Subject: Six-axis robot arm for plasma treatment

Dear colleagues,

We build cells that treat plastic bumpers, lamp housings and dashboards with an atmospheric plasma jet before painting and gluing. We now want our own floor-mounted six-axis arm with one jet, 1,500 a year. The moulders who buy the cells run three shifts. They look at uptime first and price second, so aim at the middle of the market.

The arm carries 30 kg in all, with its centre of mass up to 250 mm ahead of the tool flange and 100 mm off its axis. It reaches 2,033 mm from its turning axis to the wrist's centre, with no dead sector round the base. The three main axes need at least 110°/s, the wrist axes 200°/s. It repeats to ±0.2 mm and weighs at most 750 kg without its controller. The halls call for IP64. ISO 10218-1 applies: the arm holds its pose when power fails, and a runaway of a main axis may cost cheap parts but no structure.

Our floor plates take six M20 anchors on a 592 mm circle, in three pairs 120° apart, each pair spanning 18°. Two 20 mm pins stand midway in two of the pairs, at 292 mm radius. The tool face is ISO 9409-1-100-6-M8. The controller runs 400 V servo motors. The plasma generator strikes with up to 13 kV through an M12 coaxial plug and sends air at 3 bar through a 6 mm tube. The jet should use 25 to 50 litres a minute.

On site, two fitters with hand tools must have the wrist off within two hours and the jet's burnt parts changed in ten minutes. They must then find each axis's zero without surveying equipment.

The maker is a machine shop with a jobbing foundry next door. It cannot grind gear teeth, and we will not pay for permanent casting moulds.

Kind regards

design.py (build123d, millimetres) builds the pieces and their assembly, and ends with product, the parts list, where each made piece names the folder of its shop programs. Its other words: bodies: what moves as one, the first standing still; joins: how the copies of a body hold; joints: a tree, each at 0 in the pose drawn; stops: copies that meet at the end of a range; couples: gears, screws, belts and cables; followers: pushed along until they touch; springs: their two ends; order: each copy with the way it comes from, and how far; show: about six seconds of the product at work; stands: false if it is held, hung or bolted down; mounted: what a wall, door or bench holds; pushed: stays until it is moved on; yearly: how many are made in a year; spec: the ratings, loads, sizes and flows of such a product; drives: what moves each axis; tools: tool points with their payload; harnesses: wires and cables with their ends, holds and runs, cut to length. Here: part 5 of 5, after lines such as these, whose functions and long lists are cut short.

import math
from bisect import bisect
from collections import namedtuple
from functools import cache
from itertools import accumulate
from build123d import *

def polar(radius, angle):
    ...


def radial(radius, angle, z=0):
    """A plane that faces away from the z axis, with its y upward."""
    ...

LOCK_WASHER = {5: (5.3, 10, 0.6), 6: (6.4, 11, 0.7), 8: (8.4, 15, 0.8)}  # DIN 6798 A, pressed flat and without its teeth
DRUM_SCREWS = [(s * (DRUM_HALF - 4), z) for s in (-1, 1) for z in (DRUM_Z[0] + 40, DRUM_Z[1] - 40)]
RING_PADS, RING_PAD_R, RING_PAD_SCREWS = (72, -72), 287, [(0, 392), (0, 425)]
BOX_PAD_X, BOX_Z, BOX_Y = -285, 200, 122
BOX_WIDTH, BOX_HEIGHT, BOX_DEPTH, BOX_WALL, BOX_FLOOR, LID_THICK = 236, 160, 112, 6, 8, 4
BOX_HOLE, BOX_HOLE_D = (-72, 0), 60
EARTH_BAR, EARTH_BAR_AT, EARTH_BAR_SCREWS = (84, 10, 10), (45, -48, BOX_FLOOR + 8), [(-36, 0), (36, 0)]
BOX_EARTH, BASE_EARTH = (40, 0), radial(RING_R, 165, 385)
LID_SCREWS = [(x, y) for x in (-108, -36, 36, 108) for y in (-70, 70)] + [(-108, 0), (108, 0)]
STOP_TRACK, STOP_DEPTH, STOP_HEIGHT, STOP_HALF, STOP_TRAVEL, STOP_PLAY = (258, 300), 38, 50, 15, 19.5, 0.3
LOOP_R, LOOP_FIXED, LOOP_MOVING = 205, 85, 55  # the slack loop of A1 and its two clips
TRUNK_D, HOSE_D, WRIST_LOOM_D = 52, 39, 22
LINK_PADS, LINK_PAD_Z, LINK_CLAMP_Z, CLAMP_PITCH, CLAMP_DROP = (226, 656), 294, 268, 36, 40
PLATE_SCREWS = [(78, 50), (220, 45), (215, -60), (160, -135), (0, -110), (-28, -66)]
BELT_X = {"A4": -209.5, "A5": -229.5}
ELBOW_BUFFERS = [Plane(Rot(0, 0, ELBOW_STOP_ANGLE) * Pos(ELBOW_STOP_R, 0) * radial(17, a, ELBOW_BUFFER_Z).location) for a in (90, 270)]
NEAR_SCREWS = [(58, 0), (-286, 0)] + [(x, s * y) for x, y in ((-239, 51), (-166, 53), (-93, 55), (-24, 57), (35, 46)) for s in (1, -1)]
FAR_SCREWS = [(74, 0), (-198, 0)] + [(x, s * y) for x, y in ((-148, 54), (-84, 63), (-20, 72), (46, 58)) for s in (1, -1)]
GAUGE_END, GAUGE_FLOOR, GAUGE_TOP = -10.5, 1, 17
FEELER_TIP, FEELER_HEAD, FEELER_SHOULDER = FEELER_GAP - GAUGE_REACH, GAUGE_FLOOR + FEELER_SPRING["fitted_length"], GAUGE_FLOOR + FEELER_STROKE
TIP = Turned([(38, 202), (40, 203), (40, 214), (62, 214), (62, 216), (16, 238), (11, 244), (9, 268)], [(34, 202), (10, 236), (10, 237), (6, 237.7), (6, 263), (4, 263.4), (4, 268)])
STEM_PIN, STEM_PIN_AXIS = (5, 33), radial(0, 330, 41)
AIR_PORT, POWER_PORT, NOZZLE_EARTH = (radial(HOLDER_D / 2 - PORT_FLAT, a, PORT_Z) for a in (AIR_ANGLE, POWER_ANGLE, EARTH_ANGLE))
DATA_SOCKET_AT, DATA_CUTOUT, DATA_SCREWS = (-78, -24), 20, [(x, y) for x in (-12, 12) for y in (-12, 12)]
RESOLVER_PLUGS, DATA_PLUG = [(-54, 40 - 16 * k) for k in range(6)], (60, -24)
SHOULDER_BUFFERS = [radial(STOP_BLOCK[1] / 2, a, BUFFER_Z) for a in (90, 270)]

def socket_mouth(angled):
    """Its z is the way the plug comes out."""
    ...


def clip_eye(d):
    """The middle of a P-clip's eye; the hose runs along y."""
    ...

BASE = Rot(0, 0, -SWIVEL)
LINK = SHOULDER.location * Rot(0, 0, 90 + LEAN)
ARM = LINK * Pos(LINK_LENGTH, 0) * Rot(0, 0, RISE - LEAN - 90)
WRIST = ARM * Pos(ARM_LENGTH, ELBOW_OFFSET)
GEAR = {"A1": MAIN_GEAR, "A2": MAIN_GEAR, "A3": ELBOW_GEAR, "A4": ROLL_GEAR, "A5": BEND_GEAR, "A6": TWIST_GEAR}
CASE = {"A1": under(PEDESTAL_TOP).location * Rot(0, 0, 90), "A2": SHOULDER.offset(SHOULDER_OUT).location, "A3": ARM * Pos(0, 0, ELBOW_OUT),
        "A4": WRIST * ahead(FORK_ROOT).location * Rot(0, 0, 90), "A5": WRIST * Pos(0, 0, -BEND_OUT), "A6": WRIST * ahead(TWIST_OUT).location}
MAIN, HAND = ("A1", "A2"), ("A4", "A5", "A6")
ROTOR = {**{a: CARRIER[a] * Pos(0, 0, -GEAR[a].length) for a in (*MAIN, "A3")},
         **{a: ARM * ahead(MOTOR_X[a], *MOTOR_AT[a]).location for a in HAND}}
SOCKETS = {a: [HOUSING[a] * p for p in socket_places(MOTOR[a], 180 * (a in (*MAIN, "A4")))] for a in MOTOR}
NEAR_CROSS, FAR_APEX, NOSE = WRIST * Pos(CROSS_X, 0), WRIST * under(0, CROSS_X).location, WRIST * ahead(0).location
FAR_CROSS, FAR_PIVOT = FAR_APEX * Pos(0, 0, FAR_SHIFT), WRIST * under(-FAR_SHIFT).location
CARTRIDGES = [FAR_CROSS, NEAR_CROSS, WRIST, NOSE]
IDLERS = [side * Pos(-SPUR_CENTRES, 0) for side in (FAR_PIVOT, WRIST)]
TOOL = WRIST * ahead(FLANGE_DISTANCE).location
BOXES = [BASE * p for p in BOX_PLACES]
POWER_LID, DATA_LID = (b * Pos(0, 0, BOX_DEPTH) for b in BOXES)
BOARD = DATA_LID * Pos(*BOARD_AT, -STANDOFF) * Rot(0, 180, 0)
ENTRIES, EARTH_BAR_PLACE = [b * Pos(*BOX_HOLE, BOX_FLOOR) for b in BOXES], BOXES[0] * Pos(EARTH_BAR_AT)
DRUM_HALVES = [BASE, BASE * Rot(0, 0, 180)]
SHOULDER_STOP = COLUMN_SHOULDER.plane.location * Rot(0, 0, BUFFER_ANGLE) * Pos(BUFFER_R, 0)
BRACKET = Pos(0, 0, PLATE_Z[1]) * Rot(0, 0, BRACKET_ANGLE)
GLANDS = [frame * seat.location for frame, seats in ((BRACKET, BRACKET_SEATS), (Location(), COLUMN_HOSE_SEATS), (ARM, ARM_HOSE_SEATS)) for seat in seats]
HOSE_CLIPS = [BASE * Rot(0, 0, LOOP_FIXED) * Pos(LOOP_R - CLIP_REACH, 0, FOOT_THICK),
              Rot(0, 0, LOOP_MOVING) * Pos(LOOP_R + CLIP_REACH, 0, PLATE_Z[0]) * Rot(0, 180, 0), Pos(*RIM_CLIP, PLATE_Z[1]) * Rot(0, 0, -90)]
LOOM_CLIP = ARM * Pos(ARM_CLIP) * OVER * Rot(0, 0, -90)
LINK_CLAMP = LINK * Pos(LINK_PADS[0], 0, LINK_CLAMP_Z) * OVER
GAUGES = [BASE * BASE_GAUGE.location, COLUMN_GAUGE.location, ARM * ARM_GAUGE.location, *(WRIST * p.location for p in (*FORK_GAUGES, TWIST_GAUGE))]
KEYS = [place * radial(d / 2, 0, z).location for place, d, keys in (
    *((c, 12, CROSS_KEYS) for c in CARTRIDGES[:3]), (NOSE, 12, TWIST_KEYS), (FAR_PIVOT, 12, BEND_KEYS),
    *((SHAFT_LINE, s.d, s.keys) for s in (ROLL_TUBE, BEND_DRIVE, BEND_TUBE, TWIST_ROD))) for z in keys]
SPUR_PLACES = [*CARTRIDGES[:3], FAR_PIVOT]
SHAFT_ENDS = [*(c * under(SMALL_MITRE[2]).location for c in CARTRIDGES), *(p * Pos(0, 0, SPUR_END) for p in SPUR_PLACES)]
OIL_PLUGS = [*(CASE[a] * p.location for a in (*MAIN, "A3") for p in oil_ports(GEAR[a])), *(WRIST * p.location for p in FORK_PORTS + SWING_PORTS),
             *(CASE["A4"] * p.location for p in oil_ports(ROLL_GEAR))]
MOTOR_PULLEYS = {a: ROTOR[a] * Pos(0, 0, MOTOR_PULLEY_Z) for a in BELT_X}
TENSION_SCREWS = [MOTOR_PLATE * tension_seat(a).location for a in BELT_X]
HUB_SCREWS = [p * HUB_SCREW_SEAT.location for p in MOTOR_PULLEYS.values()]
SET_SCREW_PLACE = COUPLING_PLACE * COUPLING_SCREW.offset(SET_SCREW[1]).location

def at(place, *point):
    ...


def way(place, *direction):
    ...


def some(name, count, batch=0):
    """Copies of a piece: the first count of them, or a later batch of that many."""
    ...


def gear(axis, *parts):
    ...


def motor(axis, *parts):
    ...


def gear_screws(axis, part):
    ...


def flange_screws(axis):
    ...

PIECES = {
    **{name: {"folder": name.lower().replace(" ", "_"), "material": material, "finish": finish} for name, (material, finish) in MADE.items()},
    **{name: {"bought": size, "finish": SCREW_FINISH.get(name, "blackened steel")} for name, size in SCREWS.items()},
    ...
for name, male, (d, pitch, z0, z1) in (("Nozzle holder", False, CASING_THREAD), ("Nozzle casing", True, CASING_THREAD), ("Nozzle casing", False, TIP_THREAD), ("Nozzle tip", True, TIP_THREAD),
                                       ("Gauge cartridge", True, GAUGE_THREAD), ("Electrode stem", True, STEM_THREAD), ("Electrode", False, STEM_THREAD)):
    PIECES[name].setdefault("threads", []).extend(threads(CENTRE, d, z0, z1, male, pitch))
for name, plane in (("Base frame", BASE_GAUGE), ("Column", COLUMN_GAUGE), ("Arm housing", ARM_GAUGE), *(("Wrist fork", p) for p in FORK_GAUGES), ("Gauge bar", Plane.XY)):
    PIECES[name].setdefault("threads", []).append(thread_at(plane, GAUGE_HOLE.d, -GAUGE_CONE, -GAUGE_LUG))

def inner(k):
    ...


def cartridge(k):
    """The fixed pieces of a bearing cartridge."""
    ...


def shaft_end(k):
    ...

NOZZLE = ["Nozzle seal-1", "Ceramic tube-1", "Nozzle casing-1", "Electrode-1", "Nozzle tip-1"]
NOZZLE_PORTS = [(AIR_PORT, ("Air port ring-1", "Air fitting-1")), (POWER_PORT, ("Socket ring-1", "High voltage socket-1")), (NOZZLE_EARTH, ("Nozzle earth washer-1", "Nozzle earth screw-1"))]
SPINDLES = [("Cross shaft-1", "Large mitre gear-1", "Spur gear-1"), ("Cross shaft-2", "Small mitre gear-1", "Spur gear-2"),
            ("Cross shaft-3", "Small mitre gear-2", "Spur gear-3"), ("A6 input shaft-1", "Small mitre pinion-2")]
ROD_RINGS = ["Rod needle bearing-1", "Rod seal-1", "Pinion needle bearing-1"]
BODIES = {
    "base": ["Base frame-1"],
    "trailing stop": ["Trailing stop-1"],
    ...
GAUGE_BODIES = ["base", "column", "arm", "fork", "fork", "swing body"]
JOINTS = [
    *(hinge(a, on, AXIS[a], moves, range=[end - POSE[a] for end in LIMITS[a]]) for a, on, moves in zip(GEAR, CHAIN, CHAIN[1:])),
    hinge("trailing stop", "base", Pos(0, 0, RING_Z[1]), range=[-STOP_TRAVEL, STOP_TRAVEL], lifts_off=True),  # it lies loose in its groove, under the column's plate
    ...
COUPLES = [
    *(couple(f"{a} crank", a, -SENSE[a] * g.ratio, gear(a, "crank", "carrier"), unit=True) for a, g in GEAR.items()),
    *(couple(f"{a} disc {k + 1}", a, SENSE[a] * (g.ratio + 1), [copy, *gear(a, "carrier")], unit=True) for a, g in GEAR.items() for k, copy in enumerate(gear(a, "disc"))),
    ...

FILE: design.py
PRESSED = [
    ("Stop pin-1", "Column-1"), ("Stop dowel-1", "Column-1"), ("Tool pin-1", "Tool flange-1"), ("Insulator dowel-1", "Nozzle holder-1"),
    ("Stem pin-1", "Electrode stem-1"), ("Stem pin-1", "Insulator-1"),
    *((c, "Arm housing-1") for c in ("A4 tube bearing outer-1", *some("Plate dowel", 2))),
    ("A4 tube bearing inner-1", "A4 tube-1"), ("A4 pulley-1", "A4 tube-1"), ("A5 tube bearing outer-1", "A4 pulley-1"),
    ("A5 tube bearing inner-1", "A5 drive tube-1"), ("A5 pulley-1", "A5 drive tube-1"), ("Small mitre pinion-1", "A6 rod-1"),
    *((c, "A5 tube-1") for c in (*some("Quill bearing inner", 2), "Large mitre pinion-1", *ROD_RINGS)),
    *((c, "Quill-1") for c in (*some("Quill bearing outer", 2), "Quill seal-1")),
    *((c, shaft) for k, (shaft, mitre, *_) in enumerate(SPINDLES) for c in (mitre, *inner(k))),
    ("A5 input shaft-1", "A5 reducer crank-1"), ("Trunnion seal-1", "Swing body-1"), ("A6 input seal-1", "Bearing sleeve-3"),
    *(pair for k in (1, 2) for pair in ((f"Idler pin-{k}", "Wrist fork-1"), (f"Wrist bearing outer-{8 + k}", f"Idler gear-{k}"))),
    ("Cover cap-1", "Short cover-1"), ("Cover cap-2", "Long cover-1"), ("Trunnion bearing outer-1", "Swing body-1")]
CLAMPED = [(f"{a} motor pulley-1", *motor(a, "rotor")) for a in BELT_X]
GLUED = [(buffer, "Base frame-1") for buffer in some("A1 buffer", 2)]


def put(copies, place, travel, *direction):
    """A step of the order: the copies come from the side the place's z points to, or the direction; from the opposite side if travel is negative."""
    return {"put": [copies] if isinstance(copies, str) else copies, "from": [math.copysign(1, travel) * v for v in way(place, *direction)], "travel": abs(travel)}


def bearing(name, k=1):
    return [f"{name} inner-{k}", f"{name} outer-{k}"]


def key_step(k):
    return put(f"Key-{k}", KEYS[k - 1], 8)


def end_steps(k):
    return [put(copy, SHAFT_ENDS[k - 1], 20) for copy in shaft_end(k)]


def plug_steps(*numbers):
    return [put(f"Oil plug-{k}", OIL_PLUGS[k - 1], 12) for k in numbers]


def gland_steps(k):
    return [put(f"Hose gland-{k + 1}", GLANDS[k], 20), put(some("Gland screw", 2, k), GLANDS[k], 20)]


def gauge_group(k):
    place = GAUGES[k - 1]
    return {"group": f"gauge {k}", "steps": [
        {"put": [f"Gauge cartridge-{k}"]}, put(f"Feeler spring-{k}", place, 20), put(f"Feeler-{k}", place, 30), put(f"Feeler clip-{k}", place, 10, 1, 0, 0)]}


def gauge_step(k):
    return put(f"@gauge {k}", GAUGES[k - 1], 15)


def cartridge_group(k):
    place, (shaft, mitre, *_) = CARTRIDGES[k], SPINDLES[k]
    return {"group": f"cartridge {k + 1}", "steps": [
        {"put": cartridge(k)[:1]}, *[put("A6 input seal-1", place, -30)] * (k == 3),
        put(bearing("Wrist bearing", 2 * k + 1), place, -20), put(shaft, place, 80), put(bearing("Wrist bearing", 2 * k + 2), place, 60),
        put(f"Shim-{k + 1}", place, -20), key_step(2 * k + 1), *[key_step(2 * k + 2)] * (k < 3), put(mitre, place, -30), *end_steps(k + 1)]}


def cartridge_steps(k):
    return [put(f"@cartridge {k + 1}", CARTRIDGES[k], 110), put(some("Sleeve screw", 3, k), CARTRIDGES[k], 40)]


def motor_steps(axis, travel, copies=None):
    return [put(copies or motor(axis), ROTOR[axis], -travel), put(flange_screws(axis), ROTOR[axis], -travel - 40)]


def main_drive_steps(axis, travel):
    return [put(f"Flange O-ring-{axis[1]}", ROTOR[axis], -travel), *motor_steps(axis, travel)]


def clip_steps(k, place, clip):
    return [put(clip, place, 20), put(f"Clip screw-{k}", place, 60)]


def drum_steps(k, cover):
    return [put(cover, DRUM_HALVES[k], 300, 1, 0, 0), *(put(f"Drum screw-{4 * k + i + 1}", DRUM_HALVES[k] * radial(0, a).location, 14) for i, (a, _) in enumerate(DRUM_SCREWS))]


ORDER = [
    *(gauge_group(k) for k in range(1, 7)),
    *({"group": f"{a} reducer", "steps": [{"put": gear(a)}, *plug_steps(*plugs)]} for a, plugs in (("A1", (1, 2, 3)), ("A2", (4, 5, 6)), ("A3", (7, 8)), ("A4", (13, 14)))),
    {"group": "A5 input", "steps": [{"put": ["A5 input shaft-1"]}, key_step(8), key_step(9), put(gear("A5"), FAR_PIVOT, -40)]},
    *(cartridge_group(k) for k in range(4)),
    *({"group": f"idler {k}", "steps": [{"put": [f"Idler gear-{k}"]}, put(bearing("Wrist bearing", 8 + k), place, 20), put(f"Idler circlip-{k}", place, 20)]} for k, place in enumerate(IDLERS, 1)),
    *({"group": f"{a} motor", "steps": [{"put": motor(a)}, put(f"{a} motor pulley-1", place, 40), put(f"Pulley clamp screw-{k}", HUB_SCREWS[k - 1], 40)]}
      for k, (a, place) in enumerate(MOTOR_PULLEYS.items(), 1)),
    {"group": "A6 motor", "steps": [{"put": motor("A6")}, put("Coupling-1", NOSE, 40), put("Pulley set screw-1", SET_SCREW_PLACE, 15)]},
    {"group": "stem", "steps": [{"put": ["Insulator-1"]}, put("Electrode stem-1", TOOL, 40), put("Stem pin-1", TOOL * STEM_PIN_AXIS.location, 40)]},
    {"group": "swing body", "steps": [
        {"put": ["Swing body-1"]}, put(bearing("Trunnion bearing"), WRIST, 20), put("Trunnion seal-1", WRIST, 20), *cartridge_steps(3), *plug_steps(11, 12),
        put(gear("A6"), NOSE, 40), put(gear_screws("A6", "case"), NOSE, 70), put("Tool flange-1", NOSE, 20), put(gear_screws("A6", "carrier"), NOSE, 50), put("Tool pin-1", NOSE, 20),
        put("Gauge bar-1", GAUGES[5], 20), put(some("Gauge bar screw", 2), GAUGES[5], 30), gauge_step(6)]},
    {"group": "quill", "steps": [
        {"put": ["A5 tube-1"]}, *(put(copy, NOSE, 160) for copy in ROD_RINGS), put("A5 tube circlip-1", NOSE, -100), put(bearing("Quill bearing"), NOSE, 160),
        put("Quill-1", NOSE, 160), put(bearing("Quill bearing", 2), NOSE, 40), put("Large shim-1", NOSE, 40), key_step(12), put("Large mitre pinion-1", NOSE, 40),
        put("A5 tube circlip-2", NOSE, 20), put("Quill seal-1", NOSE, -100),
        put("A6 rod-1", NOSE, -260), put("Shim-5", NOSE, -45), put("Small circlip-1", NOSE, -45), put("Rod thrust bearing-1", NOSE, 30),
        key_step(13), put("Small mitre pinion-1", NOSE, 30), put("Small circlip-2", NOSE, 20)]},
    {"group": "wrist", "steps": [
        {"put": ["Wrist fork-1"]}, put("A5 buffer-1", NOSE, 200), put(some("Large washer", 2, 4), NOSE, 200), put(some("Buffer screw", 2), NOSE, 200),
        put("Idler pin-1", FAR_PIVOT, 40), put("Idler pin-2", WRIST, 40),
        put("@quill", NOSE, -190), put("@A4 reducer", NOSE, -130), put(gear_screws("A4", "carrier"), NOSE, -100),
        put("@swing body", NOSE, 160), put("@A5 input", FAR_PIVOT, 80), put(gear_screws("A5", "case"), FAR_PIVOT, 50), put(gear_screws("A5", "carrier"), FAR_PIVOT, 90),
        *cartridge_steps(0), *cartridge_steps(1), *cartridge_steps(2),
        *(step for k, place in enumerate(SPUR_PLACES, 1) for step in (put(f"Spur gear-{k}", place, 30), *end_steps(k + 4))),
        *(put(copy, place, 30) for k, place in enumerate(IDLERS, 1) for copy in (f"@idler {k}", f"Small circlip-{k + 2}")),
        put("Long gasket-1", WRIST, 20), put("Long cover-1", WRIST, 20), put(some("Cover screw", len(NEAR_SCREWS)), WRIST, 30), put("Cover cap-2", WRIST, 20),
        put("Short gasket-1", FAR_PIVOT, 20), put("Short cover-1", FAR_PIVOT, 20), put(some("Cover screw", len(NEAR_SCREWS + FAR_SCREWS))[len(NEAR_SCREWS):], FAR_PIVOT, 30), put("Cover cap-1", FAR_PIVOT, 20),
        *plug_steps(9, 10), gauge_step(4), gauge_step(5)]},
    # The drive tubes, their pulleys and their bearings are pressed together on the bench
    {"group": "A5 drive", "steps": [{"put": ["A5 drive tube-1"]}, put("Drive tube circlip-2", NOSE, -50), put(bearing("A5 tube bearing"), NOSE, -50)]},
    {"group": "drive tubes", "steps": [
        {"put": ["A4 tube-1"]}, put("A4 tube circlip-1", NOSE, -40), put(bearing("A4 tube bearing"), NOSE, -40), put("Bearing retainer-1", NOSE, -30), key_step(10), put("A4 pulley-1", NOSE, -30),
        put("@A5 drive", NOSE, -720), put("Pulley circlip-1", NOSE, -40), key_step(11), put("A5 pulley-1", NOSE, -40), put("Drive tube circlip-1", NOSE, -10)]},
    {"group": "motor plate", "steps": [
        {"put": ["Motor plate-1"]}, put(some("Motor slide", 2), NOSE, 20), *(put(f"Tension screw-{k}", place, 25) for k, place in enumerate(TENSION_SCREWS, 1))]},
    # The belts are hung on the tubes' pulleys at the open tail, and the plate covers them. Each motor is then plugged in by itself.
    # A belt is changed through the A6 motor's bore, with the plate and all three tubes in place.
    {"group": "arm", "steps": [
        {"put": ["Arm housing-1"]}, put(some("Plate dowel", 2), NOSE, -20), put("@drive tubes", NOSE, -740), put(some("Retainer screw", 2), NOSE, -100), put("@wrist", NOSE, 130),
        *({"put": some("A4 case screw", 4, k), "path": [way(WRIST, 90, 0, 0), way(WRIST, 0, side, 0)]} for k, side in enumerate((-80, 80))),
        put("A6 drive tube-1", NOSE, -700), put("Timing belt-1", NOSE, -50), put("Timing belt-2", NOSE, -30),
        put("@motor plate", NOSE, -40), put(some("Plate screw", len(PLATE_SCREWS)), NOSE, -50), put(some("Slide O-ring", 2), NOSE, -30),
        *motor_steps("A4", 100, "@A4 motor"), *motor_steps("A5", 100, "@A5 motor"), put(some("Sight plug", 2), NOSE, -200),
        put("Motor spacer-1", NOSE, -200), *motor_steps("A6", 200, "@A6 motor"),
        put("@A3 reducer", ARM, 140), put(gear_screws("A3", "case"), ARM, 60), *main_drive_steps("A3", 230),
        *(put(f"Buffer-{1 + k}", ARM * p.location, 14) for k, p in enumerate(ELBOW_BUFFERS)), gauge_step(3),
        *gland_steps(4), *gland_steps(5), *clip_steps(4, LOOM_CLIP, "Loom clip-1")]},
    {"group": "link arm", "steps": [
        {"put": ["Link arm-1"]}, {"put": ["Hose clamp-1"], "path": [way(LINK, 0, 0, -55), way(LINK, -LINK_PADS[0], 0, 0), way(LINK, 0, 0, 170)]}, put(some("Clamp screw", 2), LINK, 50)]},
    {"group": "column", "steps": [
        {"put": ["Column-1"]}, put("@A1 reducer", CASE["A1"], 80), put(gear_screws("A1", "case"), CASE["A1"], 60), put("Stop pin-1", CASE["A1"], 40),
        *clip_steps(2, HOSE_CLIPS[1], "Trunk clip-2"), *clip_steps(3, HOSE_CLIPS[2], "Hose clip-1"), gauge_step(2),
        put("Hose bracket-1", BRACKET, 60), put(some("Bracket screw", 2), BRACKET, 130),
        *(step for k in range(4) for step in gland_steps(k))]},
    {"group": "power lid", "steps": [{"put": ["Power lid-1"]}, put("Power socket-1", POWER_LID, 20), put(some("Power socket screw", 4), POWER_LID, 40)]},
    {"group": "data lid", "steps": [
        {"put": ["Data lid-1"]}, put("Data socket-1", DATA_LID, 20), put(some("Data socket screw", 4), DATA_LID, 30),
        put(some("Standoff", 6), BOARD, 10), put("Resolver board-1", BOARD, 20), put(some("Board screw", 6), BOARD, 20)]},
    {"put": ["Base frame-1"]},
    put(some("A1 buffer", 2), BASE, 60), put("Trailing stop-1", BASE, 60), put("Trunk clip-1", BASE, 450), put("Clip screw-1", BASE, 450), *(put(f"Base earth {part}-1", BASE * BASE_EARTH.location, 30) for part in ("washer", "screw")), gauge_step(1),
    *(put(some("Ring pad screw", 2, k), BASE * radial(0, a).location, 30) for k, a in enumerate(RING_PADS)),
    # Base and column are clamped in a turn-over fixture for the A1 carrier screws
    put("@column", BASE, 120), put(gear_screws("A1", "carrier"), BASE, -470), *main_drive_steps("A1", 460),
    put("@A2 reducer", LINK, 90), put(gear_screws("A2", "case"), LINK, 70), *main_drive_steps("A2", 280),
    put("Stop dowel-1", LINK, 60), put("Stop block-1", LINK, 60), put(some("Stop block screw", 4), LINK, 140),
    *(put(f"A2 buffer-{1 + k}", SHOULDER_STOP * p.location, 20) for k, p in enumerate(SHOULDER_BUFFERS)),
    put("@link arm", LINK, 130), put(gear_screws("A2", "carrier"), LINK, 260), put("@arm", LINK, -80), put(gear_screws("A3", "carrier"), LINK, 220),
    {"group": "nozzle holder", "steps": [{"put": ["Nozzle holder-1"]}, put("Insulator dowel-1", TOOL, -20)]},
    put("@nozzle holder", TOOL, 20), put(some("Holder screw", 6), TOOL, 70), *(put(copy, TOOL, 210) for copy in ("@stem", *NOZZLE)),
    *(put(copy, TOOL * port.location, 60) for port, copies in NOZZLE_PORTS for copy in copies),
    *drum_steps(1, "Rear drum cover-1"), put(some("Junction box", 2), POWER_LID, 20), put(some("Box screw", 8), POWER_LID, 130),
    *({"put": [f"{name} cable gland-1"], "path": [way(entry, 0, 0, 40), way(entry, 20, 0, 0), way(entry, 0, 0, 90)]} for name, entry in zip(("Motor", "Resolver"), ENTRIES)),
    put(some("Entry screw", 4), POWER_LID, 130), put("Earth bar-1", POWER_LID, 130), put(some("Earth bar screw", 2), POWER_LID, 130),
    *(put(some(f"Box earth {part}", 2), POWER_LID, 130) for part in ("washer", "screw")), put(some("Lid gasket", 2), POWER_LID, 20),
    put("@power lid", POWER_LID, 40), put("@data lid", DATA_LID, 40), put(some("Lid screw", 2 * len(LID_SCREWS)), POWER_LID, 20),
    *drum_steps(0, "Front drum cover-1")]

# ---------------------------------------------------------------- wiring
# The controller's cabinet feeds the two sockets on the base, and its stop button cuts drives and brake outputs.
#   400 V three-phase, from one inverter an axis, by the power socket: A1 and A2 12 A on 2.5 mm2, A3 7 A on 1.5 mm2, A4 to A6 2.5 A on 0.75 mm2
#   These are the lasting currents; the inverters give 2.5 times as much for a second at most, and watch the heating
#   Earth: a core of each motor cable, from the plug's leading earth contact (pin 3) to the earth bar; leads from the power socket's frame to that bar and to the box,
#   and from the data socket's shell to its box; the M8 screw on the ring takes the cabinet's bonding lead
#   Screens: clamped all round in the motor plugs' shells and in the boxes' EMC glands; the resolver screens go on by their drain wires to the board
#   24 V, from the brake outputs, by two cores of each motor cable: 1 A a brake on A1 to A3, 0.5 A on the wrist
#   24 V 0.3 A, by the data socket to the resolver board, which makes 5 V, 3.3 V and each resolver's excitation
#   Each resolver and winding sensor has a screened cable to the board's J2 to J7; the board answers by RS-422 on J1
#   The nozzle takes high voltage and air at its own socket and fitting, and the plasma hose's protective earth lead at an M5 screw of its own
DATA_NETS = ("+24V", "GND", "TX+", "TX-", "RX+", "RX-")
CORE_COLOURS = ("white", "brown", "green", "yellow", "grey", "pink", "blue", "red", "black")
FEEDS = {"A1": (2.5, 12, 1), "A2": (2.5, 12, 1), "A3": (1.5, 7, 1), **dict.fromkeys(HAND, (0.75, 2.5, 0.5))}  # mm2, amps of motor and brake
TRUNK, HOSE = "conduit 39", "conduit 29"  # without the two loose wear rings, which are clipped on when the hose has been laid


def resolver_nets(axis):
    """Four twisted pairs, and the drain wire of their screen."""
    return *(f"{axis}_{pair}{end}" for pair in ("EXC", "SIN", "COS") for end in "+-"), f"{axis}_TEMP", "GND", "SCREEN"


def motor_cores(axis):
    """In the pin order of the M23 servo socket."""
    _, amps, brake = FEEDS[axis]
    return [(f"{axis}_U", "black", amps), (f"{axis}_V", "brown", amps), (f"{axis}_PE", "green-yellow", 0), (f"{axis}_BRAKE+", "red", brake), (f"{axis}_BRAKE-", "blue", brake), (f"{axis}_W", "grey", amps)]


def motor_cable(k, axis):
    return {"kind": f"6x{FEEDS[axis][0]} screened robot cable", "from": "jackets", "to": f"{axis} power",
            "cores": [[net, str(6 * k + pin), str(pin), colour, load] for pin, (net, colour, load) in enumerate(motor_cores(axis), 1)]}


def loose_cores(k, axis):
    """Behind the gland the cores go on without their jacket, in a loop that lets the lid be laid aside."""
    return [[net, f"jackets.{6 * k + pin}", f"earth bar.{k + 1}" if net.endswith("PE") else f"power.{6 * k + pin}", f"{FEEDS[axis][0]} mm2 {colour}", load]
            for pin, (net, colour, load) in enumerate(motor_cores(axis), 1)]


def resolver_cable(axis):
    return {"kind": "9x0.14 screened twisted pair robot cable", "d": 5.4, "from": f"{axis} input", "to": f"{axis} resolver",
            "cores": [[net, str(pin), str(pin), colour, 0.05] for pin, (net, colour) in enumerate(zip(resolver_nets(axis), CORE_COLOURS), 1)]}


def motor_plug(axis, k):
    mouth = SOCKETS[axis][k] * socket_mouth(axis != "A5").location
    return {"on": motor(axis, "socket")[k], "by": f"M23 {(6, 12)[k]}", "at": at(mouth), "out": way(mouth), "keyed": "by insert and by the length of its tail"}


def hold(place, copy=None, point=(), along=()):
    return {**({"by": copy} if copy else {}), "at": at(place, *point), "along": way(place, *along)}


def round_a1(frame, *points):
    """Points given by radius, angle and height."""
    return [at(frame, *polar(r, a), z) for r, a, z in points]


def on_arm(*points):
    return [at(ARM, *p) for p in points]


def hose(cover, *via):
    return {"via": list(via), "cover": cover}


CABLE_SET = {
    "name": "Cable set", "after": "Junction box-2",
    "ends": {
        "power": {"on": "Power lid-1", "drawn": "Power socket-1", "by": "heavy-duty 36", "amps": 16, "at": at(POWER_LID, 64, 0, LID_THICK - 8), "out": way(POWER_LID, 0, 0, -1)},
        "jackets": {"by": "strip", "at": at(ENTRIES[0], 0, 0, 10), "along": way(ENTRIES[0])},
        "earth bar": {"on": "Earth bar-1", "by": "ferrule", "pitch": 8, "at": at(EARTH_BAR_PLACE, -4, 0, EARTH_BAR[2]), "out": way(BOXES[0]), "row": way(BOXES[0], 1, 0, 0)},
        **{f"{a} input": {"board": "Resolver board-1", "ref": f"J{k}", "keyed": "by numbered sleeves"} for k, a in enumerate(GEAR, 2)},
        **{f"{a} {name}": motor_plug(a, k) for a in GEAR for k, name in enumerate(("power", "resolver"))}},
    "holds": {
        "inputs": hold(BOXES[1], None, (*BOX_HOLE, 14)),
        "trunk": hold(BASE * radial(LOOP_R, 132, 95).location, along=(-0.6, -0.8, 0)),
        **{name: hold(HOSE_CLIPS[k], f"Trunk clip-{k + 1}", clip_eye(TRUNK_D), (0, 1, 0)) for k, name in enumerate(("floor", "plate"))},
        "rim": hold(HOSE_CLIPS[2], "Hose clip-1", clip_eye(HOSE_D), (0, 1, 0)),
        "fork": hold(radial(272, 160, 555).location, along=(0.95, 0, 0.3)),
        "bracket": hold(GLANDS[0], "Hose gland-1"), "branch": hold(GLANDS[1], "Hose gland-2"),
        "column in": hold(GLANDS[2], "Hose gland-3"), "column out": hold(GLANDS[3], "Hose gland-4"), "main motors": hold(GLANDS[3], None, (0, 0, 35)),
        "link": hold(LINK_CLAMP, "Hose clamp-1", (0, 0, CLAMP_DROP), (1, 0, 0)),
        "arm in": hold(GLANDS[4], "Hose gland-5"), "arm out": hold(GLANDS[5], "Hose gland-6"), "arm motors": hold(GLANDS[5], None, (0, 0, 30)),
        "loom": hold(LOOM_CLIP, "Loom clip-1", clip_eye(WRIST_LOOM_D), (0, 1, 0)), "wrist motors": hold(ARM, None, (-215, 225, -175), (-1, 0, 0))},
    "runs": [
        *([f"{a} input", 215, at(BOXES[1], 62, y, 52), at(BOXES[1], 0, y / 2, 44), at(BOXES[1], -50, y / 4, 44), "inputs"] for a, (_, y) in zip(GEAR, RESOLVER_PLUGS)),
        hose("ties", "power", 230, at(BOXES[0], 55, 25, 66), at(BOXES[0], -5, 42, 60), at(BOXES[0], -62, 20, 54), "jackets"),
        ["earth bar", 170, at(BOXES[0], 15, -42, 62), at(BOXES[0], -50, -18, 56), "jackets"],
        hose("braid", "inputs", 334, *round_a1(BASE, (225, 191, BOX_Z), (180, 172, 175), (185, 148, 135)), "trunk"),
        hose("braid", "jackets", 270, *round_a1(BASE, (235, 166, BOX_Z), (198, 150, 170)), "trunk"),
        hose(TRUNK, "trunk", 172, "floor", 1380, *round_a1(BASE, *((LOOP_R, *p) for p in ((50, 57), (10, 58), (-25, 110), (-43, 250), (-25, 385), (10, 438), (50, 450), (90, 455)))), "plate"),
        hose(TRUNK, "plate", 447, *round_a1(Location(), (212, 90, 466), (217, 113, 495), (238, 138, 538)), "fork"),
        hose(HOSE, "fork", 221, *round_a1(Location(), (303, 182, 545)), "bracket", 368, [-235, -200, 532], [-130, -258, 528], "rim"),
        hose(HOSE, "rim", 770, [134, -280, 540], [250, -285, 574], [322, -285, 672], [319, -235, 777], [285, -215, 896], "link"),
        hose(HOSE, "link", 1050, *on_arm((35, -400, 185), (0, -200, 175), (-40, -74, 190), (-30, 15, 205), (35, 85, 215), (130, 112, 210), (220, 100, 170)),
             "arm in", 168, "arm out", 31, "arm motors"),
        hose(HOSE, "fork", 220, *round_a1(Location(), (290, 182, 578)), "branch", 620, [-225, -175, 570], [-130, -200, 542], [-20, -207, 532], [65, -228, 560], [110, -222, 620],
             "column in", 300, "column out", 36, "main motors"),
        *(["main motors", length, [60, 262, 670], [-70, 235, z - 20], [-120, 150, z], f"A1 {name}"] for name, length, z in (("power", 430, 770), ("resolver", 420, 738))),
        *(["main motors", length, [118, y + 5, 720], [135, y + 5, 850], [195, y, 925], f"A2 {name}"] for name, length, y in (("power", 420, 281), ("resolver", 405, 248))),
        ["arm motors", 205, *on_arm((215, 90, -185), (150, 100, -180)), "A3 power"], ["arm motors", 205, *on_arm((220, 80, -160), (160, 95, -135)), "A3 resolver"],
        hose("braid", "arm motors", 410, *on_arm((215, 115, -205), (130, 170, -195), (40, 183, -140)), "loom", 200, *on_arm((-130, 205, -155)), "wrist motors"),
        *(["wrist motors", length + more, *on_arm(*points), f"{a} {name}"] for name, x, more in (("power", -320, 0), ("resolver", -370, 50)) for a, length, points in (
            ("A4", 150, [(x + 25, 215, -190)]), ("A5", 385, [(x + 20, 190, -225), (x, 100, -255), (x, 25, -205)]), ("A6", 195, [(x - 5, 230, -155)])))],
    "wires": [core for k, a in enumerate(GEAR) for core in loose_cores(k, a)],
    "cables": [*(motor_cable(k, a) for k, a in enumerate(GEAR)), *(resolver_cable(a) for a in GEAR)]}
DATA_LEAD = {
    "name": "Data lead", "after": "Board screw-6",
    "ends": {"board": {"board": "Resolver board-1", "ref": "J1"},
             "socket": {"on": "Data socket-1", "by": "solder", "pitch": 2.5, "at": at(DATA_LID, *DATA_SOCKET_AT, LID_THICK - 8), "out": way(DATA_LID, 0, 0, -1), "row": way(DATA_LID, 0, -1, 0)}},
    "runs": [{"via": ["board", 95, at(DATA_LID, -56, DATA_SOCKET_AT[1], -46), "socket"], "cover": "twisted"}],
    "wires": [[net, f"board.{pin}", f"socket.{pin}", f"AWG24 {colour}", 0.3 if pin < 3 else 0.03] for pin, (net, colour) in enumerate(zip(DATA_NETS, CORE_COLOURS), 1)]}


def earth_lead(name, after, start, end, length, *via):
    return {"name": name, "after": after, "ends": {"socket": start, "earth": end}, "runs": [["socket", length, *via, "earth"]], "wires": [["PE", "socket.1", "earth.1", "2.5 mm2 green-yellow"]]}


def socket_earth(copy, lid, x, y):
    return {"on": copy, "by": "ferrule", "at": at(lid, x, y, LID_THICK - 8), "out": way(lid, 0, 0, -1)}


def box_earth(k):
    return {"on": f"Box earth screw-{k + 1}", "by": "ring M6", "at": at(BOXES[k], *BOX_EARTH, BOX_FLOOR + LOCK_WASHER[6][2]), "out": way(BOXES[k], -1, 0, 0), "row": way(BOXES[k])}


HARNESSES = [
    CABLE_SET, DATA_LEAD,
    earth_lead("Earth lead", "Box earth screw-1", socket_earth("Power socket-1", POWER_LID, -18, -10), box_earth(0), 210, at(BOXES[0], -35, -42, 78), at(BOXES[0], -45, -45, 30), at(BOXES[0], -10, -10, 16)),
    earth_lead("Earth bar lead", "Earth bar screw-2", socket_earth("Power socket-1", POWER_LID, 84, -14),
               {"on": "Earth bar-1", "by": "ferrule", "at": at(EARTH_BAR_PLACE, 24, 0, EARTH_BAR[2]), "out": way(BOXES[0])}, 190,
               at(BOXES[0], 98, 10, 84), at(BOXES[0], 98, 36, 62), at(BOXES[0], 95, 5, 46), at(BOXES[0], 78, -32, 52)),
    earth_lead("Data earth lead", "Box earth screw-2", socket_earth("Data socket-1", DATA_LID, DATA_SOCKET_AT[0] - 7, DATA_SOCKET_AT[1]), box_earth(1), 230,
               at(BOXES[1], -88, -48, 70), at(BOXES[1], -50, -52, 28), at(BOXES[1], -5, -18, 16))]

# Torque at the joint, rated and peak in N m, and speed in degrees a second. Rated is the motor's stall torque times the ratio, less 15 to 33 % of losses.
RATINGS = {"A1": (2500, 6500, 140), "A2": (2650, 6500, 126), "A3": (1250, 3100, 140), "A4": (190, 480, 260), "A5": (190, 480, 245), "A6": (126, 250, 322)}
COUPLED = {"A5": {"with": "A4"}, "A6": {"with": "A4"}}  # the A6 motor turns with A5 as well
NOZZLE_MOUTH = TIP.outside[-1][1]

product = {
    "name": "Six-axis plasma treatment robot",
    "yearly": 1500,
    "pieces": PIECES,
    "bodies": BODIES,
    "joins": [[a, b, how] for how, pairs in (("press", PRESSED), ("clamp", CLAMPED), ("glue", GLUED)) for a, b in pairs],
    "joints": JOINTS,
    "couples": COUPLES,
    "springs": [{"copy": f"Feeler spring-{k}", "from": [on, at(place, 0, 0, GAUGE_FLOOR)], "to": [f"{a} feeler", at(place, 0, 0, FEELER_HEAD)]}
                for k, (a, on, place) in enumerate(zip(GEAR, GAUGE_BODIES, GAUGES), 1)],
    "followers": [{"joint": "trailing stop", "between": ["Trailing stop-1", "Stop pin-1"], "pushed": True}],
    "stops": [{"joint": "trailing stop", "at": s * STOP_TRAVEL, "between": ["Trailing stop-1", buffer]} for s, buffer in zip((-1, 1), some("A1 buffer", 2))],
    "drives": [{"joint": a, "by": motor(a, "stator", "rotor"), "rated": rated, "peak": peak, "speed": speed, "brake": True, **COUPLED.get(a, {})} for a, (rated, peak, speed) in RATINGS.items()],
    "tools": [{"on": "Nozzle tip-1", "at": at(TOOL, 0, 0, NOZZLE_MOUTH), "payload_kg": 30}],
    "harnesses": HARNESSES,
    "order": ORDER,
    "show": [{"move": {"A1": -30, "A2": 50, "A3": 0, "A5": -65}, "seconds": 1.5},
             {"move": {"A1": 25, "A6": 55}, "seconds": 1.2},
             {"move": {"A2": 62, "A3": -18, "A5": -71}, "seconds": 0.5},
             {"move": {"A1": -30, "A6": 0}, "seconds": 1.2},
             {"move": {"A2": 45, "A3": 20, "A4": 80, "A5": 55, "A6": -120}, "seconds": 1.2},
             {"move": dict.fromkeys(GEAR, 0), "seconds": 1.4}],
    "stands": False,
    "mounted": ["Base frame-1"],  # by six M20 anchors, which belong to the floor
    "spec": {"grams": 669000, "volts": 400, "ip": 64, "mates": [["Tool flange-1", "PCD 100"]],
             "flows": [{"of": "air", "bar": 3, "in": at(TOOL * AIR_PORT.location, 0, 0, 16), "out": at(TOOL, 0, 0, NOZZLE_MOUTH - 2), "bore": 1}]}}
